I have just been to see a diving contractor who inspects dams, quay walls and ships' hulls. They want a tethered underwater inspection vehicle with a camera and lamps, so that a diver goes down only when the picture calls for it. Others in the trade ask for the same. Reckon on ten a year, each to one customer's order and repaired on his own boat with hand tools.

What they need:
- Work at 100 m, IP68, in sea or fresh water of 0 to 40 °C.
- Run on their 183 m of floating tether: 14 mm across, 230 V AC on 2.5 mm² cores, a twisted pair and a coaxial line. Steady draw at the vehicle is 1,400 W; short peaks may reach 16 A. Console, monitor and reel are theirs.
- Carry an analogue camera, 50 mm square and 100 mm long, with a C-mount lens and a 1/4-20 thread in its foot, looking ahead.
- Lamps aimed by hand before the dive, at least 25° down and 10° up.
- At least 100 N of thrust ahead, with steering, rise and descent. The pilot must be able to correct pitch and roll while hovering.
- Take 2 kg of instruments, weighed in water. Even then it must rise by itself when power fails.
- At most 100 kg, and 1,050 mm long, 850 wide and 600 high for the van. It stands on deck unaided.
- 1,700 N on the lifting point, and the same on the tether's attachment.
- A sideways nudge of 150 N on its outermost parts leaves no damage.
- Water in one housing must not spread to another.
- Power and control electronics out on deck within a quarter of an hour.

We are a small marine workshop with welding, machining, sheet metal, painting and an electronics bench. Foundries, moulders, laser cutters, platers, rubber and plastics firms and component dealers are all within reach.

# The design

**What 100 m and a long tether ask**

Sea water at 100 m presses with 1,025 × 9.81 × 100 = 1.0 MPa. The tether's cores have about 2.6 Ω out and back, so 6.4 A leaves 213 V at the vehicle and 11.2 A leaves 201 V. The supply inside must accept that swing. A hovering vehicle weighs what it displaces, so the 100 kg limit also limits bulk. Ten a year to order rules out dedicated moulds and dies, and favours bought thrust and sealing parts.

**A round hull, four lifting thrusters and two driving ones**

| Choice | Taken | Alternative, and why it loses |
|---|---|---|
| Hull | Tube, 300 mm across, wall 6 | Flat-sided box: a 300 mm panel 6 thick sees p·b²/2t² = 1,250 MPa |
| Lift | Four vertical thrusters, 474 apart across and 620 along | Two abreast at mid-length correct roll but not pitch |
| Drive | Two, toed out 15° aft | Straight aft: the contracted jet spans x = 208 to 336, and the rear motor can stands at 177 to 297 |
| Access | Drawer through the rear end | Top hatch: a 140 × 310 power supply needs a large framed hole in the pressure wall |
| Supply's heat | Conducted into the hull | Still air: 112 W from 0.13 m² of case at 10 W/m²K is 86 K above the air |

The tube's hoop stress is 1.0 × 300 / 12 = 25 MPa. It buckles at about 2.6E(t/D)^2.5 / (L/D − 0.45√(t/D)) = 4.5 MPa over 700 mm. A 4 mm wall gives 1.6 MPa, too near once holes and welds are counted. A domed nose closes the front. The flat rear cap is 20 mm thick in the middle and sees 1.24 × (140/20)² = 61 MPa, about twice that beside its tapped holes, against a yield of 240.

Two floats of 6.0 litres each sit high on the shoulders, and 15 kg of steel hangs low. I estimate the centre of buoyancy 52 mm above the centre of gravity. Two skids, about 405 mm wide at the floor, leave 57 mm under the keel.

**One thruster, used six times**

- Needed: 1.2 N·m at 1,000 rpm, or 126 W on a 180 mm propeller. An ideal disc would give (2ρAP²)^⅓ = 94 N; I count on about 60 N.
- Motor and gear: 0.45 N·m × 3 × 0.9 = 1.2 N·m. The gearhead is rated at 5 N·m, and the current limit holds the peak near 2.1 N·m.
- Bearings: 60 N of thrust plus 113 N of sea pressure on the 12 mm shaft is 173 N, light work for two 6001 bearings.
- Shaft: 31 MPa at the drive-pin hole at peak torque.

A sprung face seal meets the sea, then comes an oil room, then a lip seal. Motor, gearhead and shaft hang on the cap and lift out as one cartridge. The left and right propellers of each pair turn opposite ways, so their torques nearly cancel.

With the toe-out the jet's axis passes 138 mm from the rear can's axis. Less the can's 60 and the jet's 64, that leaves 14 mm, which the jet may fill as it spreads; what the can then takes from it is to be tested. The toe-out costs little: 2 × 60 × cos 15° = 116 N ahead.

Shrouds and guard rings are 3 mm sheet on 5 mm spiders. They bolt on, so a bent one is changed as a unit.

**A drawer that cools itself as it closes**

Tray and rear cap slide in together on two rails, between guides whose lips hold the tray down. A plunger stops the drawer 450 mm out. Two O-rings seal the cap's 280 mm spigot. The sea pushes the cap home with 62 kN, so its twelve M6 screws need only draw it in.

Running draw is 6 × 3.8 A for motors and 4.2 A for lamps, 27 A at 48 V. With every motor at its limit it is 44.4 A, and the supply gives 52 A. At 95% efficiency it loses 68 W running and 112 W at the peak.

An aluminium shoe under the supply and a saddle in the bilge both slope by 5°. They stay apart during travel and squeeze a 5 mm soft pad into a 3.8 mm gap at the end of it. I estimate 0.25 K/W to the sea, so 68 °C at the base plate at peak in 40 °C water. That is to be tested.

**Camera port and lamps**

The acrylic window is 15 mm thick over a 50 mm opening: 1.24 × (25/15)² = 3.4 MPa, against about 10 for acrylic under lasting load. The lens stands 4 mm behind it. Each lamp tilts on an M8 screw. A disc spring of 1 kN on two faces at 6 mm mean radius and friction of 0.15 holds 1.8 N·m; the lamp's own weight turns it with about 0.6 N·m in air. A pin in a slot ends the range at 30° down and 15° up.

**Materials and processes at ten a year**

| Pieces | Material | Process, and what it asks |
|---|---|---|
| Hull and float tubes, skid legs and bars | 6061-T6 | Sawn from stock sizes |
| Flange, caps, cans, plugs, stubs, bosses, turret and lid, float ends | 6061-T6 | Turned, some then milled; flange bore and turret face finished after welding |
| Lugs, keel cradles; float saddles, lamp pads | 6061-T6 | Cut from plate; milled |
| Lamp bodies, rims, bezel | 6061-T6 | Turned |
| Cooling shoe and saddle | 6061-T6 | Sawn and milled to the slope |
| Nose dome | 5052-H32 | Spun; smooth arcs only |
| Shrouds, guard rings, bands, backing ring, skid cradles | 5052-H32 | Cut and rolled |
| Spiders, tray, rails, guides, brackets | 5052-H32 | Cut, bent where needed |
| Shafts; lamp arms | Stainless 316 | Turned and ground; cut and bent |
| Ballast plate, keel weights, trim plate | Steel S235, painted | Cut from plate |
| Window; gaskets; boards | Acrylic; NBR and silicone; FR4 | Turned; cut; etched |

Bought: motors, gearheads, propellers, bearings, seals, power supply, camera, lens, lamp optics, connectors, sensors, cable grip, gap pad, handles, plunger, zinc anodes and fasteners.

**Leads that part by themselves**

Motor leads run inside the hollow stubs, through potted penetrators, so a flooded can does not flood the hull. The compass lead passes the turret's floor through one too; with a plain grommet there, a leaking lid would flood the hull. The compass stands on spacers 12 mm above that floor: 5 for the penetrator's head and 7 for a loose half turn of cores. Should the turret flood, its 5 mm floor sees about 1.0 × (40/5)² = 64 MPa beside the penetrator's hole, and the penetrator is blocked to 3 MPa. Lamp and tether connectors are water-blocked too. All hull leads but the tether's earth, which goes to a screw on the hull, end in one 32-pole socket. It mates as the cap is drawn in. Each type of board lead has its own keyed plug. A cable grip on its own lug takes the tether's pull, and a slack bow leads on to the connector.

**Build and service**

Weld the hull, finish its seal faces, pressure-test and paint. Screw on the cans from inside, through a port opposite each stub. Lower in the cartridges, vacuum-test, then fit ducts and propellers. Wire the empty hull to its socket. Run the drawer in with putty to set the saddle's gap, bond the saddle, stick on the pad and close. Hang the keel and trim in a pool.

For service, cut the 230 V, open the vacuum plug, undo twelve screws, use two of them to jack out the cap, and pull the drawer by its handles. Lifting the plunger lets it come right out.

**Check against the brief**

- 100 m and IP68: to be tested; hull tube, rear cap and window hold by calculation; the nose dome, floats, cans, lamps and turret lid have still to be worked out.
- 0 to 40 °C: to be tested at full load. Corrosion at sea isn't shown: the life of the two 40 g anodes and the bare bezel under stainless screws need working out.
- 230 V, 1,400 W: about 1,370 W with the 12 V electronics, 2% under on an assumed propeller torque, so to be measured; if it is over, the drivers need a lower steady limit. Peak met, 11.2 A against 16 A.
- Camera interface: met; the bracket takes the 50 × 50 × 100 body, with 6.5 mm of 1/4-20 screw in its foot. Tether: grip and connector suit 14 mm and 16 A; that the connector also passes the pair and the video isn't in its specification yet; the order must name contacts for both, to be tested.
- Lamp tilt: met, 30° down and 15° up.
- Thrust of 100 N ahead: 116 N estimated, to be tested.
- Steering, heave, pitch and roll: met by layout; handling to be tested.
- 2 kg payload, rising unpowered: the payload replaces the trim plate. About 9 N of lift should remain at sea and 7 N in fresh water; to be tested.
- Mass: about 86 kg estimated, to be weighed.
- Size: met, 915 long, 744 wide, 510 high over the tether grip. It stands on its skids.
- 1,700 N: 5 MPa beside the lifting eye, 15 MPa at the tether lug's base under a sideways pull; welds and wall to be proof-loaded.
- 150 N nudge: about 65 MPa in the guard ring, and 173 MPa in a spider arm if it took all of it at the ring's outer edge, close to the yield of about 190, and welding leaves only about 90 beside the joints. Before release the welds must be worked out and, if they fall short, the 14 mm arms widened; then to be tested.
- No spread of water: compass turret, motor cans and lamps are blocked off from the hull, to be tested.
- Quarter-hour access: to be tested.
- Repair aboard with hand tools: to be tested; the can ports need a pin spanner and the lamps a hook spanner.

Weak spots: thrust astern is perhaps 30% lower, because the jet washes the thruster's own can and the one ahead. A hard collision bends the ducts. Fresh water needs one keel weight taken off. Each saddle is set to its own drawer, so a swapped drawer needs its gap checked.

design.py (build123d, millimetres) builds the pieces and their assembly, and ends with product, the parts list, where each made piece names the folder of its shop programs. Its other words: bodies: what moves as one, the first standing still; joins: how the copies of a body hold; joints: a tree, each at 0 in the pose drawn; stops: copies that meet at the end of a range; couples: gears, screws, belts and cables; cables: drawn only; order: each copy with the way it comes from, and how far; show: about six seconds of the product at work; yearly: how many are made in a year; spec: the ratings, loads, sizes and flows of such a product; drives: what moves each axis; tools: tool points with their payload. Part 1 of 3:

FILE: design.py
"""Tethered inspection ROV for 100 m: welded aluminium hull, two floats, six geared thrusters, camera and two lamps."""
from math import acos, asin, atan, cos, degrees, pi, radians, sin, sqrt, tan

from build123d import *


EDGE = 0.5  # broken edges and lead-ins
PITCH = {3: 0.5, 4: 0.7, 5: 0.8, 6: 1.0, 8: 1.25}
CLEAR = {3: 3.4, 4: 4.5, 5: 5.5, 6: 6.6, 8: 9.0}
FINE, EXTRA_FINE = 1.5, 1  # pitches of the glands, plugs and lamp rims; of the M10 threads
WASHER_T = 1.6
BONDED_T, DISC_SPRING_T = 1, 1  # sealing washers; the disc spring as tightened
SINK = {4: 9, 8: 18}  # countersinks for ISO 10642
WELD_PLAY = 0.2  # of a boss in its hole
SEAM_GAP = 0.4  # root of the weld that closes a rolled ring

# Hull
AXIS_Z = 262
HULL_D = 300
HULL_R = HULL_D / 2
HULL_WALL, TUBE_L = 6, 700
HULL_BORE = HULL_D - 2 * HULL_WALL
SPOT_R = 147.8  # the spot faces that stubs and bosses stand on, from the axis
BACKING_T, BACKING_SPAN = 3, (-4, 12)  # the ring behind the nose seam, which centres the dome
CROWN_R, KNUCKLE_R = 200, 85
CROWN_ANGLE = asin((HULL_R - KNUCKLE_R) / (CROWN_R - KNUCKLE_R))
CROWN_CENTRE = (CROWN_R - KNUCKLE_R) * cos(CROWN_ANGLE)  # behind the nose seam
LUG_T, LUG_BASE, LUG_R, LUG_EYE, LUG_RISE = 15, 60, 21, 20, 20
EYE_EDGE = 2  # spares the rope
LUG_Y = (70, 338)  # towing lug; lifting eye over the centre of gravity

# Camera port
PORT_D, PORT_FRONT = 104, -100
PORT_BODY, PORT_L, PORT_NOSE_D, PORT_OPENING, PORT_THROAT = 26, 52, 70, 50, 58
PORT_SHANK, PORT_SHOULDER, PORT_NOSE_LEAD = 100, 4, (5, 8)  # lead-in for the tray's nose: radial, axial
WINDOW_D, WINDOW_T, WINDOW_PLAY = 75, 15, 0.6
GASKET_T, GASKET_SET = 1, 0.8  # free and squeezed
WINDOW_SEAT = WINDOW_T + GASKET_SET
WINDOW_RING = (56, 3)
BEZEL_D, BEZEL_T, BEZEL_OPENING, BEZEL_MOUTH, BEZEL_LAND = 100, 7, 62, 76, 1
BEZEL_PCD, BEZEL_SCREWS, BEZEL_THREAD_L = 88, 6, 11
GROOVES = {2: (1.5, 2.7), 3: (2.3, 4), 5.33: (4.2, 7.2)}  # cord: depth and width of its groove, ISO 3601
STRETCH = {2: 0.5, 3: 1}  # cord: by how much the inner wall of a face groove is larger than the ring's bore

# Rear flange and cap
FLANGE_D, FLANGE_L, FLANGE_T, FLANGE_BORE, FLANGE_PCD, FLANGE_SCREWS, FLANGE_THREAD_L = 320, 48, 30, 280, 305, 12, 23
FLANGE_NECK, FLANGE_SPIGOT, FLANGE_PLAY = (282, 18), 5, 0.4  # bore and length of the neck; its spigot centres it in the tube and backs the weld
HULL_END = TUBE_L + FLANGE_L
REAR_T, REAR_SPIGOT, REAR_PLAY, REAR_RECESS, REAR_FLOOR, REAR_CORNER = 14, 28, 0.14, 256, 6, 1
REAR_RING, REAR_GROOVES = (270, 5.33), (9, 20)
SEAL_LEAD = (1.2, 3.3)  # 20 degree lead-in for the large O-rings: radial, axial
PANEL_Y = HULL_END - REAR_FLOOR  # the cap's cooled inner face
PORT_THREAD = 12  # depth sensor and vacuum plug, M12 x 1.5
DEPTH_AT, VENT_AT = (-104, 10), (104, 10)
HANDLE_X, HANDLE_PITCH, HANDLE_FOOT, HANDLE_THREAD_L = 55, 120, 10, 12

# Bosses for the tether and the lamp leads
BOSS_IN = 138
TETHER_ANGLE, TETHER_Y, TETHER_D, TETHER_BOSS_D, TETHER_BOSS_L = -22, 370, 14, 40, 18
TETHER_THREAD, TETHER_SHANK, ELBOW_D, ELBOW_H, ELBOW_BOOT = 20, 32, 30, 22, 40
LEAD_ANGLE, LEAD_Y, LEAD_BOSS_D, LEAD_BOSS_L, LEAD_SHANK, LEAD_THREAD = 147, 262, 30, 18, 24, 16
GLAND_L, LAMP_LEAD_D, MOTOR_LEAD_D, SIGNAL_LEAD_D = 8, 8, 6, 4
CONNECTOR_L, CONNECTOR_THREAD_L = 34, LEAD_BOSS_L  # its potted shank goes right through the boss
# The tether's grip lies along the top of its arch, and hangs on a lug of its own behind the lifting eye
ARCH_Y, ARCH_Z, ARCH_R, ARCH_ANGLE = 530, 234, 130, 45
GRIP_SPAN, GRIP_D, BAIL_D, THIMBLE_D, THIMBLE_T, TETHER_LUG_Y = (40, 150), 17, 5, 24, 6, 455

# Compass turret
TURRET_Y, TURRET_D, TURRET_TOP = 615, 130, 28
TURRET_BORE, TURRET_FLOOR, TURRET_WAY = 80, 5, 14  # the way through the hull's wall clears the penetrator, which is screwed into the floor
TURRET_SKIRT = HULL_R - sqrt(HULL_R**2 - (TURRET_D / 2) ** 2)
LID_T, LID_CROWN, LID_CROWN_D, LID_CROWN_R, LID_EDGE = 8, 19, 92, 10, 3
LID_ROOM_D, LID_ROOM, LID_THREAD_L, LID_SPIGOT, LID_PLAY, LID_RING = 70, 10, 10, 3, 1, (84, 3)
COMPASS_D, COMPASS_H, COMPASS_PITCH, COMPASS_THREAD_L, COMPASS_RISE = 50, 16, 62, 5, 12  # it stands on spacers, over its penetrator

# Floats
FLOAT_D, FLOAT_ANGLE, FLOAT_OUT, FLOAT_Y, FLOAT_L, FLOAT_EDGE = 140, 49, 228, 155, 390, 4
FLOAT_WALL, FLOAT_END_T, FLOAT_SPIGOT, FLOAT_PLAY, FLOAT_VENT = 3, 8, 4, 0.6, 6
BAND_W, BAND_T, BAND_INSET = 20, 2, 55
BAND_GAP, BAND_EAR, BAND_HOLE_AT, BAND_EAR_ANGLE = 8, 96, 86, 125
BAND_Y = (FLOAT_Y + BAND_INSET, FLOAT_Y + FLOAT_L - BAND_INSET)
SADDLE_W, SADDLE_T = 50, 30

# Skids and keel
SKID_W, BAR_T, BAR_W, LEG_ANGLE = 406, 12, 25, 22
TOE_R = 1  # takes the sharp edge off the bar's mitred ends
SKID_Y = (22, 680)
CRADLE_T, CRADLE_ANGLE = 8, 60
KEEL_W, KEEL_DROP, KEEL_Y, BALLAST_T, TRIM_W, TRIM_T = 144, 177, 131, 20, 76, 8
KEEL_SPAN, KEEL_T, KEEL_PITCH, TRIM_L, TRIM_PITCH, PLATE_R, KEEL_THREAD_L = 360, 20, 110, 380, 300, 5, 18
BALLAST_L = KEEL_SPAN + KEEL_T
BALLAST_Y = KEEL_Y + BALLAST_L / 2  # midway between the cradles
WEIGHTS, WEIGHT_L, WEIGHT_T, WEIGHT_PITCH = 2, 80, 25, 82  # keel weights on the rear half of the ballast plate; the cooling saddle lies over its front half
WEIGHT_Y = [(k + 0.5) * WEIGHT_PITCH for k in range(WEIGHTS)]

# Thrusters: z along the shaft, from the stub's axis
LIFT_X, LIFT_Y = 237, (40, 660)  # the rear shrouds stand in line behind the front ones
DRIVE_X = 272  # the middle of a guard ring
DRIVE_Y, TOE_OUT = 172, 15  # the drive thrusters' stubs; their shafts point aft and outward, so that the jets pass outside the rear cans
CAN_D, CAN_BOTTOM, CAN_TOP, CAN_EDGE = 120, -46, 41, 18
CAN_BORE, CAN_FLOOR, CAN_CORNER, CAN_FLAT, CAN_SPOT, CAN_WAY = 96, -39, 3, 55, 48.5, 16
CAN_PCD, CAN_SCREWS, CAN_THREAD_L, CAN_LEAD = 108, 6, 14, (0.7, 2)
STUB_D, STUB_FOOT_D, STUB_BLEND = 46, 50, (3, 9)  # it flares into the hull
STUB_IN, STUB_SHANK, STUB_PLAY, STUB_PCD, STUB_SCREW_L, STUB_RING = 142, 30, 0.1, 25, 12, (36, 2)
STUB_THREAD, STUB_THREAD_L, PENETRATOR_H, PENETRATOR_THREAD_L = 10, 12, 5, 10
DOWEL_D, DOWEL_L, DOWEL_DEPTH, DOWEL_TIGHT, DOWEL_PLAY = 4, 12, 7, 0.03, 0.03  # clocks the can on its stub
PLUG_THREAD, PLUG_THREAD_L, PLUG_D, PLUG_T, PLUG_RELIEF, PLUG_RING = 36, 8, 45.5, 4.5, (33.7, 2.5), (38, 2)  # shuts the can's access and test port
PLUG_HOLE, PLUG_HOLE_L, PLUG_HOLE_PCD = 4, 4, 28  # for a pin spanner
STUB_SPIGOT, STUB_BORE, STUB_BORE_SHORT, DRILL_POINT = 6, 15, 10, 140  # on the long stub's mitre; the bore for its lead ends short of the mitre
CAP_TOP = 51
SPIGOT_L, SPIGOT_PLAY, SPIGOT_RING, SPIGOT_GROOVE = 10, 0.06, (91, 3), 5.5
CAP_BOTTOM = CAN_TOP - SPIGOT_L
NOSE_D, NOSE_TOP, NOSE_FILLET = 40, 82, 4
SHAFT_D, BEARING_D, BEARING_W, BEARING_Z, COLLAR_D = 12, 28, 8, (34, 54), 15  # bearings 6001
BEARING_TOP = BEARING_Z[1] + BEARING_W
LIP_D, LIP_W, LIP_Z, WEB_D, WEB_RELIEF, SEAT_D, SEAT_W, SEAL_L = 22, 6, 64, 14, 0.5, 28, 6, 12  # the sea presses the lip seal against the web
OIL_D, FILL_Z, FILL_AT, FILL_SPOT = 23, 72.5, 19, 8  # the room between the two seals is filled with oil
BEARING_TIGHT, JOURNAL_D, JOURNAL_TOP = 0.01, SHAFT_D + 0.005, BEARING_TOP + 0.5  # K7 and k5
SEAT_GASKET_T, BELLOWS_D, BELLOWS_L, RUBBER_TIGHT = 1.5, 15, 8, 0.4
GEAR_L, MOTOR_D, MOTOR_L, MOTOR_SHAFT, TIE_PCD, TIE_SINK, TIE_THREAD_L, RATIO = 20, 80, 48, 8, 70, 5, 9, 3
MOTOR_TOP = CAP_BOTTOM - GEAR_L
MOTOR_BOTTOM = MOTOR_TOP - MOTOR_L
TANG_D, TANG_FLAT, TANG_Z, SHAFT_PLAY = 8, 3, (22, 32), 0.04
SHAFT_SHOULDER = NOSE_TOP + SEAL_L  # it sets the face seal's length and takes the nut's force
HUB_WASHER_D, HUB_WASHER_T = 24, 2
HUB_Z = SHAFT_SHOULDER + HUB_WASHER_T
HUB_D, HUB_L, PIN_D, PIN_L, PIN_ROOM = 32, 26, 3, 20, 0.5  # the pin carries torque only
PIN_Z = HUB_Z + 4
SHAFT_THREAD, SHAFT_THREAD_Z, SHAFT_TOP = 8, 119, 136
BLADE_PITCH = 110
BLADE = ((13, 26, 6), (30, 36, 5), (50, 50, 4), (70, 52, 3), (83, 36, 2.4), (89.7, 12, 1.6))  # radius, chord, thickness
SHROUD_D, SHROUD_T, SHROUD_Z, SHROUD_L, RING_Z, RING_L = 200, 3, 71, 66, 88, 30
SPIDER_T, SPIDER_HOLE, SPIDER_BEND, SPIDER_KNEE = 5, 52, 6.5, 70
SHROUD_ARMS = dict(count=3, first=10, width=20, slope=35, top=93)
RING_ARMS = dict(count=4, first=45, width=14, slope=45, top=102)
ANODE_W, ANODE_T, ANODE_REACH, STRAP_T = 14, 12, (64, 98), 2
SHORT_STUB = LIFT_X - CAN_FLAT - STUB_IN
LONG_STUB = round(DRIVE_X - (RING_Z + RING_L / 2) * sin(radians(TOE_OUT)) - (CAN_FLAT + STUB_SPIGOT) * cos(radians(TOE_OUT)) - STUB_IN)  # to the middle of its mitre

# Lamps: z aft along the beam, from the body's face
LAMP_X, LAMP_Y, LAMP_DROP = 208, 146, 132
LAMP_TILT = (7, -11)  # as set, upward: left, right
LAMP_RANGE = (-30, 15)
RIM_D, RIM_L, RIM_LIP, RIM_OPENING, RIM_EDGE = 112, 27, 4, 88, 3
RIM_THREAD, RIM_THREAD_L, RIM_RELIEF, GLASS_D, GLASS_T, GLASS_PLAY = 100, 12, (100.6, 3), 94, 10, 2
LAMP_D, LAMP_MOUTH, LAMP_BARREL = 96, 72, 30
TAIL_D, TAIL_Z, TAIL_FLAT, TAIL_FLAT_Z, PIVOT_Z, LAMP_L = 64, 53, 29, 54, 83, 105
WELL_D, WELL_Z, HOLDER_THREAD, LAMP_WAY = 34, (25, 47, 59), 10, 9
REFLECTOR_D, REFLECTOR_T, REFLECTOR_PLAY, REFLECTOR_SEAT, GLASS_RING = 76, 1, 0.4, 1.1, (80, 3)
RIM_HOLE, RIM_HOLE_L, RIM_HOLE_Z, RIM_HOLES = 5, 4, 8, 4  # for a hook spanner
HOLDER_THREAD_L, GLAND_THREAD_L, PIVOT_THREAD_L, PIVOT_HOLE = 9, 10, 15, 8.4
STOP_D, STOP_L, STOP_AT, STOP_DEPTH, STOP_SLOT, STOP_TIGHT = 6, 16, 17, 10, 6.4, 0.03
ARM_T, ARM_SLOPE, ARM_OUT = 4, 22, 154
ARM_W, ARM_BEND, PAD_SPAN, PAD_HOLES, PAD_W, PAD_THREAD_L = 48, 5, (50, 92), (66, 83), 30, 12
EAR_X = LAMP_X - TAIL_FLAT - WASHER_T

# Tray and what it carries, across and along the hull
TRAY_T, TRAY_W, TRAY_Z, TRAY_SIDE, TRAY_BEND, TRAY_SPAN = 3, 190, -78, 38, 3, (-25, 724)
RAIL_X, RAIL_T, RAIL_SPAN, RAIL_GAP, RAIL_RAMP, RAIL_WINDOW, RAIL_WINDOWS = 40, 3, (15, 690), 1.5, (30, 8), (104, 32), 5
RAIL_FOOT = -sqrt((HULL_R - HULL_WALL) ** 2 - (RAIL_X + RAIL_T / 2) ** 2)
RAIL_H, RAIL_L = TRAY_Z - RAIL_GAP - RAIL_FOOT, RAIL_SPAN[1] - RAIL_SPAN[0]
GUIDE_SPAN, GUIDE_LIP, GUIDE_WINDOW, GUIDE_WINDOW_Z, GUIDE_WINDOWS = (68, 636), 26, (90, 16), -90, 5
FLARE_AT, FLARE_L, FLARE_ANGLE, FLARE_Z, TRAY_LEAD = 14, 42, 27, (-77, -52), (25, 8)  # lead-ins of the guides and of the tray's sides
GUIDE_X, GUIDE_TOP, GUIDE_L = TRAY_W / 2 + RAIL_GAP + RAIL_T, TRAY_Z + TRAY_SIDE + RAIL_GAP + RAIL_T, GUIDE_SPAN[1] - GUIDE_SPAN[0]
GUIDE_FOOT = -sqrt((HULL_BORE / 2) ** 2 - GUIDE_X**2)
PLUNGER_X, PLUNGER_INSET, PLUNGER_THREAD, PLUNGER_THREAD_L, PLUNGER_H, PLUNGER_PIN, PLUNGER_STROKE = 84, 20, 10, 6.5, 14, 6, 8
DRAW, PEG_D, PEG_L, PEG_DROP = 450, 7.1, 16, 8  # the tray comes out so far, until the peg in its side meets the plunger
PEG_Y = GUIDE_SPAN[1] - PLUNGER_INSET - DRAW - (PLUNGER_PIN + PEG_D) / 2
TONGUE_W, NOSE_PLATE_Y, NOSE_PLATE_PLAY, FOOT_DROP, FOOT_HOLES, FOOT_HOLE_DROP = 116, -64, 0.6, 28, (-45, 0, 45), 18
DECK = TRAY_Z + TRAY_T
CAMERA_W, CAMERA_Y, CAMERA_L, CAMERA_FOOT_Y = 50, -30, 100, 20
LENS_D, LENS_PUPIL, LENS_L = 46, 34, 50
LENS_BORE = 20  # the light's way; the inner lenses and the iris are left out
HAT_W, HAT_L, HAT_FOOT, HAT_HOLES, HAT_SLOT = 70, 60, 26, (102, 40), (7, 17)
SUPPLY_SIZE, SUPPLY_FOOT, SUPPLY_HOLES, SUPPLY_Y = (140, 310, 60), 12, (120, 298), 255
# The supply's heat goes through a shoe under its base plate, a soft pad and a saddle in the bilge into the hull's wall.
# Shoe and saddle slope alike, so that they stay apart while the drawer runs in, and close on the pad as the flange screws draw it home.
SHOE_SIZE, SHOE_R, SHOE_PLAY, SHOE_EAR_T, SHOE_HOLES, SHOE_THREAD_L = (70, 286), 5, 0.6, 5, (50, 272), 9
WEDGE_L, WEDGE_T, WEDGE_SLOPE = 250, 22, 5  # the shoe between its ears; thickness in the middle
GAP_PAD_T, GAP_PAD_SET = 5, 3.8  # free, and the gap that the saddle is set to
COOLER_SIZE, COOLER_BOND = (75, 330), 0.2  # the saddle between the rails, and its bond line
TERMINAL_AT, TERMINAL_SIZE, TERMINAL_PITCH = (-20, 645), (60, 26, 28), 72
EARTH_AT, DRYER_AT, LUG_TAB_T = (58, 636), (0, 684), 1
STRIP_W, STRIP_T, CAN_STRIP_L, HULL_STRIP_SPAN = 10, 1, 86, (490, 690)  # leak sensors
# All the hull's leads end in the socket of one drawer connector; its plug stands on the rear cap and mates as the cap is drawn in
DOCK_Z, DOCK_BODY, DOCK_FLANGE, DOCK_PITCH, DOCK_PLAY = 106, (84, 34), (112, 4), 100, 2
DOCK_SOCKET_L, DOCK_NOSE, DOCK_HOOD, DOCK_SHELL, PILLAR_L, PILLAR_THREAD_L = 26, (78, 28, 20), 14, 16, 50, 8
DOCK_DEPTH, DOCK_GAP = 12, 2  # the plug's hollow; the socket stops short of its floor, so that the cap seats on the flange alone
DOCK_Y = PANEL_Y - PILLAR_L - 2 * DOCK_FLANGE[1] - DOCK_HOOD - DOCK_NOSE[2] + DOCK_DEPTH - DOCK_GAP  # the bracket's aft face
DOCK_T, DOCK_EDGE, HULL_EARTH_AT = 6, 80, (-76, 94)
CLINCH_HOLE, STANDOFF_HOLE, STANDOFF_L, SPACER_L = 5.4, 4.2, 10, 6

# Boards: size, mounting holes, and the middle of each socket
BOARD_T, BOARD_HOLE, BOARD_INSET, BOARD_R, SOCKET_H = 1.6, 3.2, 4, 2, 7
DRIVER_SIZE, CONTROL_SIZE, POWER_SIZE = (80, 50), (150, 80), (150, 110)
DRIVER_X, DRIVER_Z = 42, (67, -41, 13)  # front, drive and rear pair
CONTROL_Y, POWER_Y = 460, 565
DRIVER_SOCKETS = {"supply": (0, 18), "motor": (0, 1), "signal": (0, -20)}
CHANNEL_X = (-55, 55, -33, 33, -11, 11)
CONTROL_SOCKETS = {"tether": (-55, -33), "camera": (-33, -33), "compass": (-11, -33), "depth": (11, -33), "leak": (33, -33), "cans": (44, -33), "power": (55, -33),
                   **{f"channel {k}": (x, 33) for k, x in enumerate(CHANNEL_X)}}
POWER_SOCKETS = {"inlet 0": (53, 12), "inlet 1": (65, 12), "left lamp": (-55, -46), "right lamp": (-33, -46), "control": (55, -48),
                 **{f"channel {k}": (x, 47) for k, x in enumerate(CHANNEL_X)}}

BASE = (Align.CENTER, Align.CENTER, Align.MIN)
UNDER = (Align.CENTER, Align.CENTER, Align.MAX)
CUT = Mode.SUBTRACT


def half_section(*corners):
    """The half section of a round piece, from (diameter, z) corners."""
    with BuildSketch(Plane.XZ) as sketch:
        Polygon(*[(d / 2, z) for d, z in corners], align=None)
    return sketch.sketch


def ring(inner, outer, z0, z1):
    return half_section((inner, z0), (outer, z0), (outer, z1), (inner, z1))


def face_groove(size, z, way):
    """The groove for an O-ring in the face at z; way points into the metal. The ring is stretched over the inner wall, and so stays in."""
    bore, cord = size
    depth, width = GROOVES[cord]
    return ring(bore + STRETCH[cord], bore + STRETCH[cord] + 2 * width, z, z + way * depth)


def spigot_groove(bore, cord, z):
    """The groove, centred on z, for an O-ring that seals in a bore."""
    depth, width = GROOVES[cord]
    return ring(bore - 2 * depth, bore + 1, z - width / 2, z + width / 2)


def rims(builder, *circles):
    """The round edges about the z axis at these (diameter, z)."""
    return [e for e in builder.edges().filter_by(GeomType.CIRCLE) for d, z in circles if abs(e.radius - d / 2) < 0.001 and (e.arc_center - Vector(0, 0, z)).length < 0.001]


def corners_at(builder, *points):
    return [builder.vertices().sort_by_distance((*p, 0))[0] for p in points]


def tapped(size, depth):
    """A blind thread; its tap drill goes three pitches deeper."""
    Hole(size / 2, depth)
    Hole((size - PITCH[size]) / 2, depth + 3 * PITCH[size])


def countersunk(size):
    """Seat of an ISO 10642 screw."""
    CounterSinkHole(CLEAR[size] / 2, SINK[size] / 2, counter_sink_angle=90)


def bent_strip(corners, thickness, radius):
    """The edge view of a bent strip: corners run along one face, and the metal lies to their left."""
    points = [Vector(p) for p in corners]
    ways = [(b - a).normalized() for a, b in zip(points, points[1:])]
    lefts = [Vector(-w.Y, w.X) for w in ways]
    shifts = [lefts[0], *[(a + b) / (1 + a.dot(b)) for a, b in zip(lefts, lefts[1:])], lefts[-1]]
    others = [p + s * thickness for p, s in zip(points, shifts)]
    with BuildSketch() as strip:
        Polygon(*[(p.X, p.Y) for p in points + others[::-1]], align=None)
        for k in range(1, len(points) - 1):
            inner, outer = (others[k], points[k]) if ways[k - 1].cross(ways[k]).Z > 0 else (points[k], others[k])
            fillet(corners_at(strip, (inner.X, inner.Y)), radius)
            fillet(corners_at(strip, (outer.X, outer.Y)), radius + thickness)
    return strip.sketch


def on_wall(angle, y, radius):
    """A place on the hull, z outward: the angle runs from the top toward +x."""
    return Pos(0, y, 0) * Rot(0, angle, 0) * Pos(0, 0, radius)


def circle_of(pcd, count, first=0):
    return [Rot(0, 0, first + 360 * k / count) * Pos(pcd / 2, 0, 0) for k in range(count)]


def board_holes(size):
    """In the corners; a long board has two more in the middle."""
    columns = (-1, 1) if size == DRIVER_SIZE else (-1, 0, 1)
    return [(i * (size[0] / 2 - BOARD_INSET), j * (size[1] / 2 - BOARD_INSET)) for i in columns for j in (-1, 1)]


SIDES = (-1, 1)
STATIONS = [(side, y) for y in (LIFT_Y[0], DRIVE_Y, LIFT_Y[1]) for side in SIDES]
WALL_HOLES = [*[(90 * side, y, STUB_SHANK, STUB_FOOT_D) for side, y in STATIONS], (TETHER_ANGLE, TETHER_Y, TETHER_SHANK, TETHER_BOSS_D),
              *[(side * LEAD_ANGLE, LEAD_Y, LEAD_SHANK, LEAD_BOSS_D) for side in SIDES], (0, TURRET_Y, TURRET_WAY, 0)]  # angle, place, hole, spot face
DOCK_SCREWS = [(side * DOCK_PITCH / 2, DOCK_Z) for side in SIDES]
HANDLE_SCREWS = [(i * HANDLE_X, j * HANDLE_PITCH / 2) for i in SIDES for j in SIDES]
WEIGHT_SCREWS = [(side * KEEL_PITCH / 2, -y) for y in WEIGHT_Y for side in SIDES]
DRIVERS_AT = [(side * DRIVER_X, z) for z in DRIVER_Z for side in SIDES]
PANEL_THREADS = [*[(x + u, z + v, 3, 8) for x, z in DRIVERS_AT for u, v in board_holes(DRIVER_SIZE)], *[(*at, 4, PILLAR_THREAD_L + 2) for at in DOCK_SCREWS],
                 *[(x, TRAY_Z - FOOT_HOLE_DROP, 6, 11) for x in FOOT_HOLES]]
HAT_SCREWS = [(i * HAT_HOLES[0] / 2, CAMERA_FOOT_Y + j * HAT_HOLES[1] / 2) for i in SIDES for j in SIDES]
TERMINAL_SCREWS = [(TERMINAL_AT[0] + i * TERMINAL_PITCH / 2, TERMINAL_AT[1]) for i in SIDES]
SUPPLY_SCREWS = [(i * SUPPLY_HOLES[0] / 2, SUPPLY_Y + j * SUPPLY_HOLES[1] / 2) for i in SIDES for j in SIDES]
SHOE_SCREWS = [(i * SHOE_HOLES[0] / 2, j * SHOE_HOLES[1] / 2) for i in SIDES for j in SIDES]
CLINCH_NUTS = [*HAT_SCREWS, *TERMINAL_SCREWS, *SUPPLY_SCREWS, EARTH_AT, DRYER_AT]
STANDOFFS = [(u, y + v) for size, y in ((CONTROL_SIZE, CONTROL_Y), (POWER_SIZE, POWER_Y)) for u, v in board_holes(size)]


# ---------------------------------------------------------------- hull

def make_hull_tube():
    with BuildPart() as tube:
        with BuildSketch(Plane.XZ):
            Circle(HULL_R)
            Circle(HULL_R - HULL_WALL, mode=CUT)
        extrude(amount=-TUBE_L)
        for angle, y, d, spot in WALL_HOLES:
            with Locations(on_wall(angle, y, HULL_R)):
                Hole(d / 2, 2 * HULL_WALL)
                if spot:
                    Hole(spot / 2, HULL_R - SPOT_R)
    return tube.part


BACKING_R = (HULL_BORE - WELD_PLAY) / 2 - BACKING_T
BACKING_ANGLE = 360 - degrees(SEAM_GAP / BACKING_R)


def make_backing_ring():
    return rolled(BACKING_R, BACKING_T, BACKING_SPAN[1] - BACKING_SPAN[0], BACKING_ANGLE)


def make_nose_dome():
    """A torispherical head, z aft from its seam."""
    with BuildPart() as dome:
        for inset, mode in ((0, Mode.ADD), (HULL_WALL, CUT)):
            crown, knuckle = CROWN_R - inset, KNUCKLE_R - inset
            blend = (crown * sin(CROWN_ANGLE), CROWN_CENTRE - crown * cos(CROWN_ANGLE))
            with BuildSketch(Plane.XZ):
                with BuildLine():
                    RadiusArc((0, CROWN_CENTRE - crown), blend, -crown)
                    RadiusArc(blend, (HULL_R - inset, 0), -knuckle)
                    Polyline((HULL_R - inset, 0), (0, 0), (0, CROWN_CENTRE - crown))
                make_face()
            revolve(axis=Axis.Z, mode=mode)
        Hole(PORT_SHANK / 2, CROWN_R)
        revolve(ring(0, PORT_D, -CROWN_R, PORT_FRONT + PORT_SHOULDER), Axis.Z, mode=CUT)
    return dome.part


def make_port_boss():
    pocket = WINDOW_D + WINDOW_PLAY
    with BuildPart() as boss:
        revolve(ring(PORT_OPENING, PORT_D - WELD_PLAY, 0, PORT_SHOULDER), Axis.Z)
        revolve(ring(PORT_OPENING, PORT_SHANK - WELD_PLAY, PORT_SHOULDER, PORT_BODY), Axis.Z)
        revolve(half_section((PORT_THROAT, PORT_BODY), (PORT_NOSE_D, PORT_BODY), (PORT_NOSE_D, PORT_L - PORT_NOSE_LEAD[1]),
                             (PORT_NOSE_D - 2 * PORT_NOSE_LEAD[0], PORT_L), (PORT_THROAT, PORT_L)), Axis.Z)  # carries the tray's nose
        revolve(ring(0, pocket, 0, WINDOW_SEAT), Axis.Z, mode=CUT)
        chamfer(rims(boss, (PORT_D - WELD_PLAY, 0), (PORT_SHANK - WELD_PLAY, PORT_BODY), (pocket, 0), (PORT_OPENING, WINDOW_SEAT)), EDGE)
        revolve(face_groove(WINDOW_RING, WINDOW_SEAT, 1), Axis.Z, mode=CUT)
        with Locations(Rot(180, 0, 0)), PolarLocations(BEZEL_PCD / 2, BEZEL_SCREWS):
            tapped(4, BEZEL_THREAD_L)
    return boss.part


def make_window():
    with BuildPart() as window:
        revolve(ring(0, WINDOW_D, 0, WINDOW_T), Axis.Z)
        chamfer(rims(window, (WINDOW_D, 0), (WINDOW_D, WINDOW_T)), EDGE)
    return window.part


def flat_ring(inner, outer, thickness):
    with BuildPart() as flat:
        with BuildSketch():
            Circle(outer / 2)
            Circle(inner / 2, mode=CUT)
        extrude(amount=thickness)
    return flat.part


def make_window_gasket():
    return flat_ring(BEZEL_OPENING + 1, WINDOW_D - 1, GASKET_T)


def make_bezel():
    with BuildPart() as bezel:
        revolve(half_section((BEZEL_OPENING, 0), (BEZEL_D, 0), (BEZEL_D, BEZEL_T), (BEZEL_MOUTH, BEZEL_T), (BEZEL_OPENING, BEZEL_LAND)), Axis.Z)
        chamfer(rims(bezel, (BEZEL_D, BEZEL_T)), EDGE)
        with Locations((0, 0, BEZEL_T)), PolarLocations(BEZEL_PCD / 2, BEZEL_SCREWS):
            countersunk(4)
    return bezel.part


def make_rear_flange():
    spigot = HULL_BORE - FLANGE_PLAY
    with BuildPart() as flange:
        revolve(ring(FLANGE_BORE, spigot, -FLANGE_SPIGOT, 0), Axis.Z)
        revolve(ring(FLANGE_BORE, HULL_D, 0, FLANGE_L), Axis.Z)
        revolve(ring(FLANGE_BORE, FLANGE_D, FLANGE_L - FLANGE_T, FLANGE_L), Axis.Z)
        revolve(half_section((FLANGE_BORE, FLANGE_L - SEAL_LEAD[1]), (FLANGE_BORE + 2 * SEAL_LEAD[0], FLANGE_L), (FLANGE_BORE, FLANGE_L)), Axis.Z, mode=CUT)
        revolve(ring(0, FLANGE_NECK[0], -FLANGE_SPIGOT, FLANGE_NECK[1]), Axis.Z, mode=CUT)
        chamfer(rims(flange, (FLANGE_D, FLANGE_L), (FLANGE_D, FLANGE_L - FLANGE_T), (spigot, -FLANGE_SPIGOT)), 2 * EDGE)
        with Locations((0, 0, FLANGE_L)), PolarLocations(FLANGE_PCD / 2, FLANGE_SCREWS, 15):
            tapped(6, FLANGE_THREAD_L)
    return flange.part


def make_rear_cap():
    """z forward from the face that seats on the flange."""
    spigot = FLANGE_BORE - REAR_PLAY
    with BuildPart() as cap:
        revolve(ring(0, FLANGE_D, -REAR_T, 0), Axis.Z)
        revolve(ring(0, spigot, 0, REAR_SPIGOT), Axis.Z)
        revolve(ring(0, REAR_RECESS, REAR_FLOOR, REAR_SPIGOT), Axis.Z, mode=CUT)
        fillet(rims(cap, (REAR_RECESS, REAR_FLOOR)), REAR_CORNER)
        chamfer(rims(cap, (spigot, REAR_SPIGOT), (REAR_RECESS, REAR_SPIGOT), (FLANGE_D, 0), (FLANGE_D, -REAR_T)), 2 * EDGE)
        for z in REAR_GROOVES:
            revolve(spigot_groove(FLANGE_BORE, REAR_RING[1], z), Axis.Z, mode=CUT)
        with PolarLocations(FLANGE_PCD / 2, FLANGE_SCREWS, 15):
            Hole(CLEAR[6] / 2, REAR_T)
        with PolarLocations(FLANGE_PCD / 2, 2):
            Hole(6 / 2, REAR_T)  # two flange screws jack the cap out here
        with Locations(DEPTH_AT, VENT_AT):
            Hole(PORT_THREAD / 2, REAR_T)
        for x, y, size, depth in PANEL_THREADS:
            with Locations((x, y, REAR_FLOOR)):
                tapped(size, depth)
        with Locations(*[Pos(*at, -REAR_T) * Rot(180, 0, 0) for at in HANDLE_SCREWS]):
            tapped(6, HANDLE_THREAD_L)
    return cap.part


def make_handle():
    with BuildPart() as handle:
        with BuildSketch(Plane.XZ) as bridge:
            Rectangle(HANDLE_PITCH + 24, 46, align=(Align.CENTER, Align.MIN))
            Rectangle(HANDLE_PITCH - 24, 35, align=(Align.CENTER, Align.MIN), mode=CUT)
            fillet(bridge.vertices().filter_by(lambda corner: corner.Y > 1), 10)
        extrude(amount=10, both=True)
        with Locations((0, 0, 46)), GridLocations(HANDLE_PITCH, 1, 2, 1):
            CounterBoreHole(CLEAR[6] / 2, 5.5, 46 - HANDLE_FOOT)
    return handle.part


STUB_SIZES = (STUB_SHANK - WELD_PLAY, STUB_FOOT_D - WELD_PLAY, STUB_D - STUB_PLAY, SPOT_R - STUB_IN, STUB_THREAD - EXTRA_FINE)
MITRE = Pos(0, 0, LONG_STUB) * Rot(TOE_OUT, 0, 0)
SHORT_END, LONG_END = Pos(0, 0, SHORT_STUB), MITRE * Pos(0, 0, STUB_SPIGOT)
LONG_WAY_L = STUB_SPIGOT + STUB_BORE_SHORT + 3


def stub_holes(end):
    """For the penetrator, the can's screws and its dowel."""
    with Locations(end):
        Hole(STUB_THREAD / 2, STUB_THREAD_L)
        with PolarLocations(STUB_PCD / 2, 4, 45):
            tapped(5, STUB_SCREW_L)
        with Locations((0, STUB_PCD / 2)):
            Hole((DOWEL_D - DOWEL_TIGHT) / 2, DOWEL_DEPTH + 1)


def make_short_stub():
    """z outward from its end in the hull, y along the propeller's shaft. The motor lead runs through it, and the can is screwed to its outer end."""
    shank, foot, body, shoulder, way = STUB_SIZES
    with BuildPart() as stub:
        revolve(half_section((way, 0), (shank, 0), (shank, shoulder), (foot, shoulder), (foot, shoulder + STUB_BLEND[0]), (body, shoulder + STUB_BLEND[1]),
                             (body, SHORT_STUB), (way, SHORT_STUB)), Axis.Z)
        chamfer(rims(stub, (shank, 0), (body, SHORT_STUB)), EDGE)
        chamfer(rims(stub, (way, 0)), 2 * EDGE)
        revolve(face_groove(STUB_RING, SHORT_STUB, -1), Axis.Z, mode=CUT)
        stub_holes(SHORT_END)
    return stub.part


def make_long_stub():
    """z outward from its end in the hull, y aft. The can sits on a spigot that stands square on the mitred end, and so is toed out."""
    shank, foot, spigot, shoulder, way = STUB_SIZES
    floor, tip = LONG_STUB - STUB_BORE_SHORT, STUB_BORE / 2 / tan(radians(DRILL_POINT / 2))
    with BuildPart() as stub:
        revolve(half_section((STUB_BORE, 0), (shank, 0), (shank, shoulder), (foot, shoulder), (foot, 2 * LONG_STUB), (0, 2 * LONG_STUB), (0, floor + tip), (STUB_BORE, floor)), Axis.Z)
        chamfer(rims(stub, (shank, 0)), EDGE)
        chamfer(rims(stub, (STUB_BORE, 0)), 2 * EDGE)
        split(bisect_by=Plane(MITRE), keep=Keep.BOTTOM)
        with Locations(MITRE):
            Cylinder(spigot / 2, STUB_SPIGOT, align=BASE)
        chamfer(stub.faces().sort_by(MITRE.z_axis)[-1].edges(), EDGE)
        revolve(LONG_END * face_groove(STUB_RING, 0, -1), MITRE.z_axis, mode=CUT)
        with Locations(LONG_END):
            Hole(way / 2, LONG_WAY_L)
        stub_holes(LONG_END)
    return stub.part


def wall_boss(d, shank, length, thread):
    with BuildPart() as boss:
        revolve(ring(thread, shank - WELD_PLAY, 0, length), Axis.Z)
        revolve(ring(thread, d - WELD_PLAY, SPOT_R - BOSS_IN, length), Axis.Z)
        chamfer(rims(boss, (shank - WELD_PLAY, 0), (d - WELD_PLAY, length)), EDGE)
    return boss.part


def make_tether_boss():
    return wall_boss(TETHER_BOSS_D, TETHER_SHANK, TETHER_BOSS_L, TETHER_THREAD)


def make_lead_boss():
    return wall_boss(LEAD_BOSS_D, LEAD_SHANK, LEAD_BOSS_L, LEAD_THREAD)


def make_turret():
    """z up from the hull's crown."""
    with BuildPart() as turret:
        revolve(ring(STUB_THREAD, TURRET_D, -TURRET_SKIRT, TURRET_TOP), Axis.Z)
        revolve(ring(0, TURRET_BORE, TURRET_FLOOR, TURRET_TOP), Axis.Z, mode=CUT)
        chamfer(rims(turret, (TURRET_D, TURRET_TOP), (TURRET_BORE, TURRET_TOP)), EDGE)
        with Locations((0, 0, -HULL_R)):
            Cylinder(HULL_R, 2 * TURRET_D, rotation=(90, 0, 0), mode=CUT)
        with Locations((0, 0, TURRET_TOP)), PolarLocations(CAN_PCD / 2, CAN_SCREWS):
            tapped(5, LID_THREAD_L)
        with Locations((0, 0, TURRET_FLOOR)), PolarLocations(COMPASS_PITCH / 2, 2):
            tapped(3, COMPASS_THREAD_L)
    return turret.part


def make_turret_lid():
    """It seals on the turret's face, so that it lifts off freely; the spigot is loose."""
    spigot = TURRET_BORE - LID_PLAY
    with BuildPart() as lid:
        revolve(ring(0, TURRET_D, 0, LID_T), Axis.Z)
        revolve(ring(0, LID_CROWN_D, LID_T, LID_CROWN), Axis.Z)
        revolve(ring(0, spigot, -LID_SPIGOT, 0), Axis.Z)
        revolve(ring(0, LID_ROOM_D, -LID_SPIGOT, LID_ROOM), Axis.Z, mode=CUT)
        fillet(rims(lid, (LID_CROWN_D, LID_CROWN)), LID_CROWN_R)
        fillet(rims(lid, (TURRET_D, LID_T), (LID_ROOM_D, LID_ROOM)), LID_EDGE)
        chamfer(rims(lid, (spigot, -LID_SPIGOT), (LID_ROOM_D, -LID_SPIGOT), (TURRET_D, 0)), EDGE)
        revolve(face_groove(LID_RING, 0, 1), Axis.Z, mode=CUT)
        with PolarLocations(CAN_PCD / 2, CAN_SCREWS):
            Hole(CLEAR[5] / 2)
    return lid.part


def eye_plate(eye, edge):
    with BuildPart() as lug:
        with BuildSketch() as outline:
            # The flanks run from the base to the round top, on tangents.
            flank = atan(LUG_RISE / (LUG_BASE / 2)) + asin(LUG_R / sqrt(LUG_RISE**2 + (LUG_BASE / 2) ** 2))
            apex = (0, LUG_BASE / 2 * tan(flank))
            Polygon((-LUG_BASE / 2, 0), (LUG_BASE / 2, 0), apex, align=None)
            fillet(corners_at(outline, apex), LUG_R)
            with Locations((0, LUG_RISE)):
                Circle(eye / 2, mode=CUT)
        extrude(amount=LUG_T)
        chamfer([e for e in lug.edges().filter_by(GeomType.CIRCLE) if abs(e.radius - eye / 2) < 0.001], edge)
    return lug.part


def make_lifting_lug():
    return eye_plate(LUG_EYE, EYE_EDGE)


def make_tether_lug():
    return eye_plate(CLEAR[8], EDGE)


def make_tether_grip():
    """From the hull's axis: the mesh sleeve on the tether, its bail, and the thimble beside the lug; the mesh is drawn smooth"""
    mouth, knee = (Vector(x, ARCH_Y, ARCH_Z) for x in GRIP_SPAN)
    thimble = Vector((LUG_T + THIMBLE_T) / 2, TETHER_LUG_Y, HULL_R + LUG_RISE)
    neck = mouth + Vector(BAIL_D, -GRIP_D / 2 - 1, 0)
    with BuildPart() as grip:
        with BuildSketch(Plane.YZ.offset(knee.X)) as mesh:
            with Locations((ARCH_Y, ARCH_Z)):
                Circle(GRIP_D / 2)
                Circle(TETHER_D / 2, mode=CUT)
        extrude(amount=mouth.X - knee.X)
        revolve(mesh.sketch, Axis(knee - Vector(0, 0, ARCH_R), (0, 1, 0)), ARCH_ANGLE)
        with Locations(Plane.YZ.offset(mouth.X) * Pos(ARCH_Y, ARCH_Z)):
            Cylinder(GRIP_D / 2 + BAIL_D, 2 * BAIL_D, align=BASE)  # ferrule
        root = thimble + Vector(0.5, THIMBLE_D / 4 + 1, THIMBLE_D / 4)
        with Locations(Plane(root, z_dir=neck - root)):
            Cylinder(BAIL_D / 2, (neck - root).length, align=BASE)
        with Locations(Plane(thimble, z_dir=(1, 0, 0))):
            Cylinder(THIMBLE_D / 2, THIMBLE_T)
            Hole(CLEAR[8] / 2, THIMBLE_T)
        with Locations(Plane.YZ.offset(mouth.X) * Pos(ARCH_Y, ARCH_Z)):
            Hole(TETHER_D / 2, 2 * BAIL_D)
    return grip.part


def make_tray_rail():
    """x aft, y up from the hull's wall. The tray rides in on two of these, over the ramps."""
    with BuildPart() as rail:
        with BuildSketch():
            Polygon((0, 0), (RAIL_L, 0), (RAIL_L, RAIL_H - RAIL_RAMP[1]), (RAIL_L - RAIL_RAMP[0], RAIL_H), (0, RAIL_H), align=None)
            with Locations((RAIL_L / 2, RAIL_H / 2)), GridLocations(RAIL_L / RAIL_WINDOWS, 1, RAIL_WINDOWS, 1):
                SlotOverall(*RAIL_WINDOW, mode=CUT)
        extrude(amount=RAIL_T)
    return rail.part


GUIDE_SECTION = [(GUIDE_X, GUIDE_FOOT), (GUIDE_X, GUIDE_TOP), (GUIDE_X - GUIDE_LIP, GUIDE_TOP)]
FLARE_KNEE = GUIDE_L / 2 + FLARE_AT
FLARE_SECTION = [(GUIDE_X, GUIDE_L / 2), (GUIDE_X, FLARE_KNEE), (GUIDE_X + FLARE_L * sin(radians(FLARE_ANGLE)), FLARE_KNEE + FLARE_L * cos(radians(FLARE_ANGLE)))]


def make_tray_guide():
    """Drawn for the right side, from the hull's axis; both ends are alike. The web guides the tray, the lip holds it down, and the hull's leads lie behind the web, tied through its windows."""
    with BuildPart() as guide:
        extrude(Plane.XY.offset(FLARE_Z[0]) * bent_strip(FLARE_SECTION, RAIL_T, TRAY_BEND), FLARE_Z[1] - FLARE_Z[0], dir=(0, 0, 1))
        mirror(about=Plane.XZ)
        extrude(Plane.XZ * bent_strip(GUIDE_SECTION, RAIL_T, TRAY_BEND), GUIDE_L / 2, both=True)
        with BuildSketch(Plane.YZ.offset(GUIDE_X)):
            with Locations((0, GUIDE_WINDOW_Z)), GridLocations(GUIDE_L / GUIDE_WINDOWS, 1, GUIDE_WINDOWS, 1):
                SlotOverall(*GUIDE_WINDOW)
        extrude(amount=-RAIL_T, mode=CUT)
        with Locations(*[(PLUNGER_X, side * (GUIDE_L / 2 - PLUNGER_INSET), GUIDE_TOP) for side in SIDES]):
            Hole(PLUNGER_THREAD / 2, RAIL_T)
    return guide.part


def make_stop_plunger():
    with BuildPart() as plunger:
        revolve(ring(0, PLUNGER_THREAD, -PLUNGER_THREAD_L, PLUNGER_H), Axis.Z)
        extrude(**hexagon(12, 0, 5))
        Hole(PLUNGER_PIN / 2 + 0.03)
    return plunger.part


def make_plunger_pin():
    """With its knob; the spring in the plunger is left out"""
    with BuildPart() as pin:
        revolve(ring(0, PLUNGER_PIN, -PLUNGER_THREAD_L - PLUNGER_STROKE, PLUNGER_H), Axis.Z)
        revolve(half_section((0, PLUNGER_H), (PLUNGER_THREAD, PLUNGER_H), (20, PLUNGER_H + 4), (20, PLUNGER_H + 12), (0, PLUNGER_H + 12)), Axis.Z)
        fillet(rims(pin, (20, PLUNGER_H + 12)), 3)
    return pin.part


def make_dock_bracket():
    """A segment under the hull's crown, drawn from the hull's axis; z forward from its aft face."""
    with BuildPart() as bracket:
        with BuildSketch():
            Circle((HULL_BORE - WELD_PLAY) / 2)
            with Locations((0, DOCK_EDGE)):
                Rectangle(HULL_D, HULL_D, align=(Align.CENTER, Align.MAX), mode=CUT)
            with Locations((0, DOCK_Z)):
                RectangleRounded(DOCK_BODY[0] + DOCK_PLAY, DOCK_BODY[1] + DOCK_PLAY, 2, mode=CUT)
        extrude(amount=DOCK_T)
        with Locations(*DOCK_SCREWS, HULL_EARTH_AT):
            Hole(4 / 2)
    return bracket.part


# ---------------------------------------------------------------- floats, skids and keel

def make_float_tube():
    return flat_ring(FLOAT_D - 2 * FLOAT_WALL, FLOAT_D, FLOAT_L - 2 * FLOAT_END_T)


def float_end(vent):
    spigot = FLOAT_D - 2 * FLOAT_WALL - FLOAT_PLAY
    with BuildPart() as end:
        revolve(ring(0, FLOAT_D, 0, FLOAT_END_T), Axis.Z)
        revolve(ring(0, spigot, -FLOAT_SPIGOT, 0), Axis.Z)
        fillet(rims(end, (FLOAT_D, FLOAT_END_T)), FLOAT_EDGE)
        chamfer(rims(end, (spigot, -FLOAT_SPIGOT)), 2 * EDGE)
        if vent:
            Hole(vent / 2)  # vents the weld, then takes a sealing screw
    return end.part


def make_float_nose():
    return float_end(0)


def make_float_tail():
    return float_end(FLOAT_VENT)

def make_float_band():
    """A slit collar; its ears point along x."""
    inner = FLOAT_D / 2
    with BuildPart() as band:
        with BuildSketch() as outline:
            Circle(inner + BAND_T)
            Rectangle(BAND_EAR, BAND_GAP + 2 * BAND_T, align=(Align.MIN, Align.CENTER))
            Circle(inner, mode=CUT)
            Rectangle(BAND_EAR, BAND_GAP, align=(Align.MIN, Align.CENTER), mode=CUT)
            fillet(corners_at(outline, *[(inner + BAND_T, s * (BAND_GAP / 2 + BAND_T)) for s in SIDES]), BAND_T)
            fillet(corners_at(outline, *[(inner, s * BAND_GAP / 2) for s in SIDES]), 2 * BAND_T)
        extrude(amount=BAND_W / 2, both=True)
        with Locations(Pos(BAND_HOLE_AT, 0, 0) * Rot(90, 0, 0)):
            Hole(CLEAR[6] / 2, BAND_GAP)
    return band.part


def make_float_saddle():
    """y outward from the hull's skin."""
    seat = FLOAT_OUT - HULL_R
    with BuildPart() as saddle:
        with BuildSketch():
            Rectangle(SADDLE_W, SADDLE_W)
            with Locations((0, -HULL_R)):
                Circle(HULL_R, mode=CUT)
            with Locations((0, seat)):
                Circle(FLOAT_D / 2 + BAND_T, mode=CUT)
        extrude(amount=SADDLE_T / 2, both=True)
    return saddle.part


def skid_bar_outline():
    lean, toes = BAR_T * tan(radians(LEG_ANGLE)), [(side * SKID_W / 2, 0) for side in SIDES]
    with BuildSketch() as outline:
        Polygon(*toes, (SKID_W / 2 - lean, BAR_T), (lean - SKID_W / 2, BAR_T), align=None)
        fillet(corners_at(outline, *toes), TOE_R)
    return outline.sketch


def make_skid_bar():
    with BuildPart() as bar:
        extrude(Plane.XZ * skid_bar_outline(), BAR_W / 2, both=True)
        chamfer(bar.edges().filter_by(Plane.XZ), EDGE)
    return bar.part


# The leg's middle line runs from the bar's top to the cradle's back, which it meets on a tangent cut.
LEG_FOOT = SKID_W / 2 - BAR_T * tan(radians(LEG_ANGLE)) - BAR_T / 2 / cos(radians(LEG_ANGLE))
LEG_MISS = LEG_FOOT * cos(radians(LEG_ANGLE)) - (AXIS_Z - BAR_T) * sin(radians(LEG_ANGLE))
LEG_HEAD_ANGLE = degrees(asin(LEG_MISS / (HULL_R + CRADLE_T)))
LEG_L = LEG_FOOT * sin(radians(LEG_ANGLE)) + (AXIS_Z - BAR_T) * cos(radians(LEG_ANGLE)) - (HULL_R + CRADLE_T) * cos(radians(LEG_HEAD_ANGLE))


def make_skid_leg():
    foot, head = (BAR_T / 2 * tan(radians(a)) for a in (LEG_ANGLE, LEG_HEAD_ANGLE))
    with BuildPart() as leg:
        with BuildSketch(Plane.XZ):
            Polygon((-BAR_T / 2, foot), (BAR_T / 2, -foot), (BAR_T / 2, LEG_L + head), (-BAR_T / 2, LEG_L - head), align=None)
        extrude(amount=BAR_W / 2, both=True)
    return leg.part


def rolled(radius, thickness, width, angle):
    """A strip rolled about z, with its middle on -x."""
    with BuildPart() as strip:
        revolve(ring(2 * radius, 2 * (radius + thickness), 0, width).rotate(Axis.Z, 180 - angle / 2), Axis.Z, angle)
    return strip.part


def make_skid_cradle():
    return rolled(HULL_R, CRADLE_T, BAR_W, 2 * CRADLE_ANGLE)


def make_keel_cradle():
    """y up from the face that the ballast is screwed to."""
    with BuildPart() as cradle:
        with BuildSketch():
            Rectangle(KEEL_W, KEEL_DROP / 2, align=(Align.CENTER, Align.MIN))
            with Locations((0, KEEL_DROP)):
                Circle(HULL_R, mode=CUT)
        extrude(amount=KEEL_T / 2, both=True)
        with Locations(Rot(90, 0, 0)), GridLocations(KEEL_PITCH, 1, 2, 1):
            tapped(8, KEEL_THREAD_L)
    return cradle.part


def make_ballast_plate():
    """z downward, y forward from midway between the cradles."""
    with BuildPart() as plate:
        with BuildSketch():
            RectangleRounded(KEEL_W, BALLAST_L, PLATE_R)
        extrude(amount=BALLAST_T)
        chamfer(plate.edges().filter_by(Plane.XY), EDGE)
        with Locations((0, 0, BALLAST_T)):
            with GridLocations(KEEL_PITCH, KEEL_SPAN, 2, 2):
                countersunk(8)
            with Locations(*WEIGHT_SCREWS):
                countersunk(8)
            with GridLocations(1, TRIM_PITCH, 1, 2):
                Hole(8 / 2)
    return plate.part


def make_keel_weight():
    with BuildPart() as weight:
        with BuildSketch():
            RectangleRounded(KEEL_W, WEIGHT_L, PLATE_R)
        extrude(amount=WEIGHT_T)
        chamfer(weight.edges().filter_by(Plane.XY), EDGE)
        with GridLocations(KEEL_PITCH, 1, 2, 1):
            Hole(8 / 2)
    return weight.part


def make_trim_plate():
    with BuildPart() as plate:
        with BuildSketch():
            RectangleRounded(TRIM_W, TRIM_L, PLATE_R)
        extrude(amount=TRIM_T)
        chamfer(plate.edges().filter_by(Plane.XY), EDGE)
        with Locations((0, 0, TRIM_T)), GridLocations(1, TRIM_PITCH, 1, 2):
            countersunk(8)
    return plate.part


# ---------------------------------------------------------------- thrusters

CAN_PORT = Pos(-CAN_FLAT, 0, 0) * Rot(0, -90, 0)
FILL = Pos(FILL_AT, 0, FILL_Z) * Rot(0, 90, 0)


def make_motor_can():
    """x toward the hull. The stub enters a round seat; its screws go in from inside, through the port opposite."""
    with BuildPart() as can:
        revolve(ring(0, CAN_D, CAN_BOTTOM, CAN_TOP), Axis.Z)
        revolve(ring(0, CAN_BORE, CAN_FLOOR, CAN_TOP), Axis.Z, mode=CUT)
        revolve(half_section((CAN_BORE, CAN_TOP - CAN_LEAD[1]), (CAN_BORE + 2 * CAN_LEAD[0], CAN_TOP), (CAN_BORE, CAN_TOP)), Axis.Z, mode=CUT)
        fillet(rims(can, (CAN_D, CAN_BOTTOM)), CAN_EDGE)
        fillet(rims(can, (CAN_BORE, CAN_FLOOR)), CAN_CORNER)
        chamfer(rims(can, (CAN_D, CAN_TOP)), EDGE)
        with Locations((0, 0, CAN_TOP)), PolarLocations(CAN_PCD / 2, CAN_SCREWS, 30):
            tapped(5, CAN_THREAD_L)
        for turn in (0, 180):
            with Locations(Rot(0, 0, turn) * Plane.YZ.offset(CAN_FLAT).location):
                Cylinder(STUB_D / 2, CAN_D / 2 - CAN_FLAT, align=BASE, mode=CUT)
        with Locations(Plane.YZ.offset(CAN_SPOT)):
            Cylinder((PLUG_THREAD - FINE) / 2, CAN_SPOT, align=UNDER, mode=CUT)
        with Locations(Plane.YZ.offset(CAN_FLAT)):
            Hole(CAN_WAY / 2, CAN_FLAT / 2)
            with PolarLocations(STUB_PCD / 2, 4, 45):
                Hole(CLEAR[5] / 2, CAN_FLAT / 2)
            with Locations((0, STUB_PCD / 2)):
                Hole((DOWEL_D + DOWEL_PLAY) / 2, CAN_FLAT / 2)
        with Locations(CAN_PORT):
            Hole(PLUG_THREAD / 2, CAN_FLAT / 2)
        revolve(CAN_PORT * face_groove(PLUG_RING, 0, -1), Axis.X, mode=CUT)
    return can.part


def make_can_plug():
    with BuildPart() as plug:
        revolve(ring(0, PLUG_D, 0, PLUG_T), Axis.Z)
        revolve(ring(0, PLUG_THREAD, -PLUG_THREAD_L, 0), Axis.Z)  # M36 x 1.5
        chamfer(rims(plug, (PLUG_D, PLUG_T), (PLUG_THREAD, -PLUG_THREAD_L)), 2 * EDGE)
        revolve(ring(PLUG_RELIEF[0], PLUG_D, -PLUG_RELIEF[1], 0), Axis.Z, mode=CUT)
        with Locations((0, 0, PLUG_T)), PolarLocations(PLUG_HOLE_PCD / 2, 2):
            Hole(PLUG_HOLE / 2, PLUG_HOLE_L)
    return plug.part


def make_motor_cap():
    spigot, seat = CAN_BORE - SPIGOT_PLAY, BEARING_D - BEARING_TIGHT
    with BuildPart() as cap:
        revolve(ring(WEB_D, CAN_D, CAN_TOP, CAP_TOP), Axis.Z)
        revolve(ring(WEB_D, spigot, CAP_BOTTOM, CAN_TOP), Axis.Z)
        revolve(ring(WEB_D, NOSE_D, CAP_TOP, NOSE_TOP), Axis.Z)
        revolve(ring(0, seat, CAP_BOTTOM, BEARING_TOP), Axis.Z, mode=CUT)
        revolve(ring(0, LIP_D, BEARING_TOP, BEARING_TOP + WEB_RELIEF), Axis.Z, mode=CUT)
        revolve(half_section((0, LIP_Z), (LIP_D, LIP_Z), (LIP_D, LIP_Z + LIP_W), (OIL_D, LIP_Z + LIP_W + 2 * EDGE), (OIL_D, NOSE_TOP), (0, NOSE_TOP)), Axis.Z, mode=CUT)
        revolve(ring(0, SEAT_D, NOSE_TOP - SEAT_W, NOSE_TOP), Axis.Z, mode=CUT)
        fillet(rims(cap, (NOSE_D, CAP_TOP), (NOSE_D, NOSE_TOP)), NOSE_FILLET)
        chamfer(rims(cap, (spigot, CAP_BOTTOM), (CAN_D, CAN_TOP), (CAN_D, CAP_TOP), (seat, CAP_BOTTOM), (SEAT_D, NOSE_TOP)), EDGE)
        revolve(spigot_groove(CAN_BORE, SPIGOT_RING[1], CAN_TOP - SPIGOT_GROOVE), Axis.Z, mode=CUT)
        with Locations((0, 0, CAP_TOP)), PolarLocations(CAN_PCD / 2, CAN_SCREWS, 30):
            Hole(CLEAR[5] / 2)
        with Locations(Pos(0, 0, CAP_BOTTOM) * Rot(180, 0, 0)), PolarLocations(TIE_PCD / 2, 4, 45):
            tapped(4, TIE_THREAD_L)
        with Locations((0, 0, CAP_TOP)), PolarLocations(CAN_PCD / 2, 2):
            Hole(5 / 2)  # two cap screws jack the cartridge out here
        with Locations(FILL):
            Cylinder(FILL_SPOT / 2, NOSE_D / 2, align=BASE, mode=CUT)
            Hole(4 / 2, FILL_AT / 2)
    return cap.part


def make_propeller_shaft():
    tang, seat, collar = TANG_D - SHAFT_PLAY, SHAFT_D - SHAFT_PLAY, (BEARING_Z[0] + BEARING_W, BEARING_Z[1])
    with BuildPart() as shaft:
        revolve(ring(0, tang, *TANG_Z), Axis.Z)
        revolve(ring(0, JOURNAL_D, TANG_Z[1], JOURNAL_TOP), Axis.Z)
        revolve(ring(0, COLLAR_D, *collar), Axis.Z)
        revolve(ring(0, seat, JOURNAL_TOP, SHAFT_SHOULDER), Axis.Z)  # the upper bearing slips over the seals' land
        revolve(ring(0, SHAFT_THREAD - SHAFT_PLAY, SHAFT_SHOULDER, SHAFT_THREAD_Z), Axis.Z)
        revolve(ring(0, SHAFT_THREAD, SHAFT_THREAD_Z, SHAFT_TOP), Axis.Z)
        chamfer(rims(shaft, (tang, TANG_Z[0]), (JOURNAL_D, TANG_Z[1]), (seat, SHAFT_SHOULDER)), EDGE)
        chamfer(rims(shaft, (SHAFT_THREAD, SHAFT_TOP)), 2 * EDGE)
        with Locations(Plane.YZ.offset(TANG_FLAT)):
            with Locations((0, TANG_Z[0])):
                Box(TANG_D, 2 * (TANG_Z[1] - TANG_Z[0] - EDGE), TANG_D, align=BASE, mode=CUT)
            with Locations((0, PIN_Z)):
                Hole(PIN_D / 2)
    return shaft.part


def arm_corners(width, slope, top, **_):
    """The underside of a spider's arm; the corners of its tab touch the shroud."""
    reach = sqrt((SHROUD_D / 2 - SHROUD_T) ** 2 - (width / 2) ** 2)
    rise = (reach - SPIDER_KNEE) * tan(radians(slope))
    return [(SPIDER_HOLE, 0), (SPIDER_KNEE, 0), (reach, rise), (reach, top - CAP_TOP)]


def spider(arms):
    with BuildPart() as piece:
        with BuildSketch():
            Circle(CAN_D / 2)
        extrude(amount=SPIDER_T)
        for k in range(arms["count"]):
            plane = Plane.XZ.rotated((0, 0, arms["first"] + 360 * k / arms["count"]))
            extrude(plane * bent_strip(arm_corners(**arms), SPIDER_T, SPIDER_BEND), arms["width"] / 2, both=True)
        Hole(SPIDER_HOLE / 2)
        with PolarLocations(CAN_PCD / 2, CAN_SCREWS, 30):
            Hole(CLEAR[5] / 2, SPIDER_T)
    return piece.part


def make_shroud_spider():
    return spider(SHROUD_ARMS)


def make_ring_spider():
    return spider(RING_ARMS)


SHROUD_ANGLE = 360 - degrees(SEAM_GAP / (SHROUD_D / 2))


def make_shroud():
    return rolled(SHROUD_D / 2 - SHROUD_T, SHROUD_T, SHROUD_L, SHROUD_ANGLE)


def make_guard_ring():
    return rolled(SHROUD_D / 2 - SHROUD_T, SHROUD_T, RING_L, SHROUD_ANGLE)


def flatted(d, flat):
    """The section of a shaft with a flat toward x."""
    with BuildSketch() as section:
        Circle(d / 2)
        with Locations((flat, 0)):
            Rectangle(d, d, align=(Align.MIN, Align.CENTER), mode=CUT)
    return section.sketch
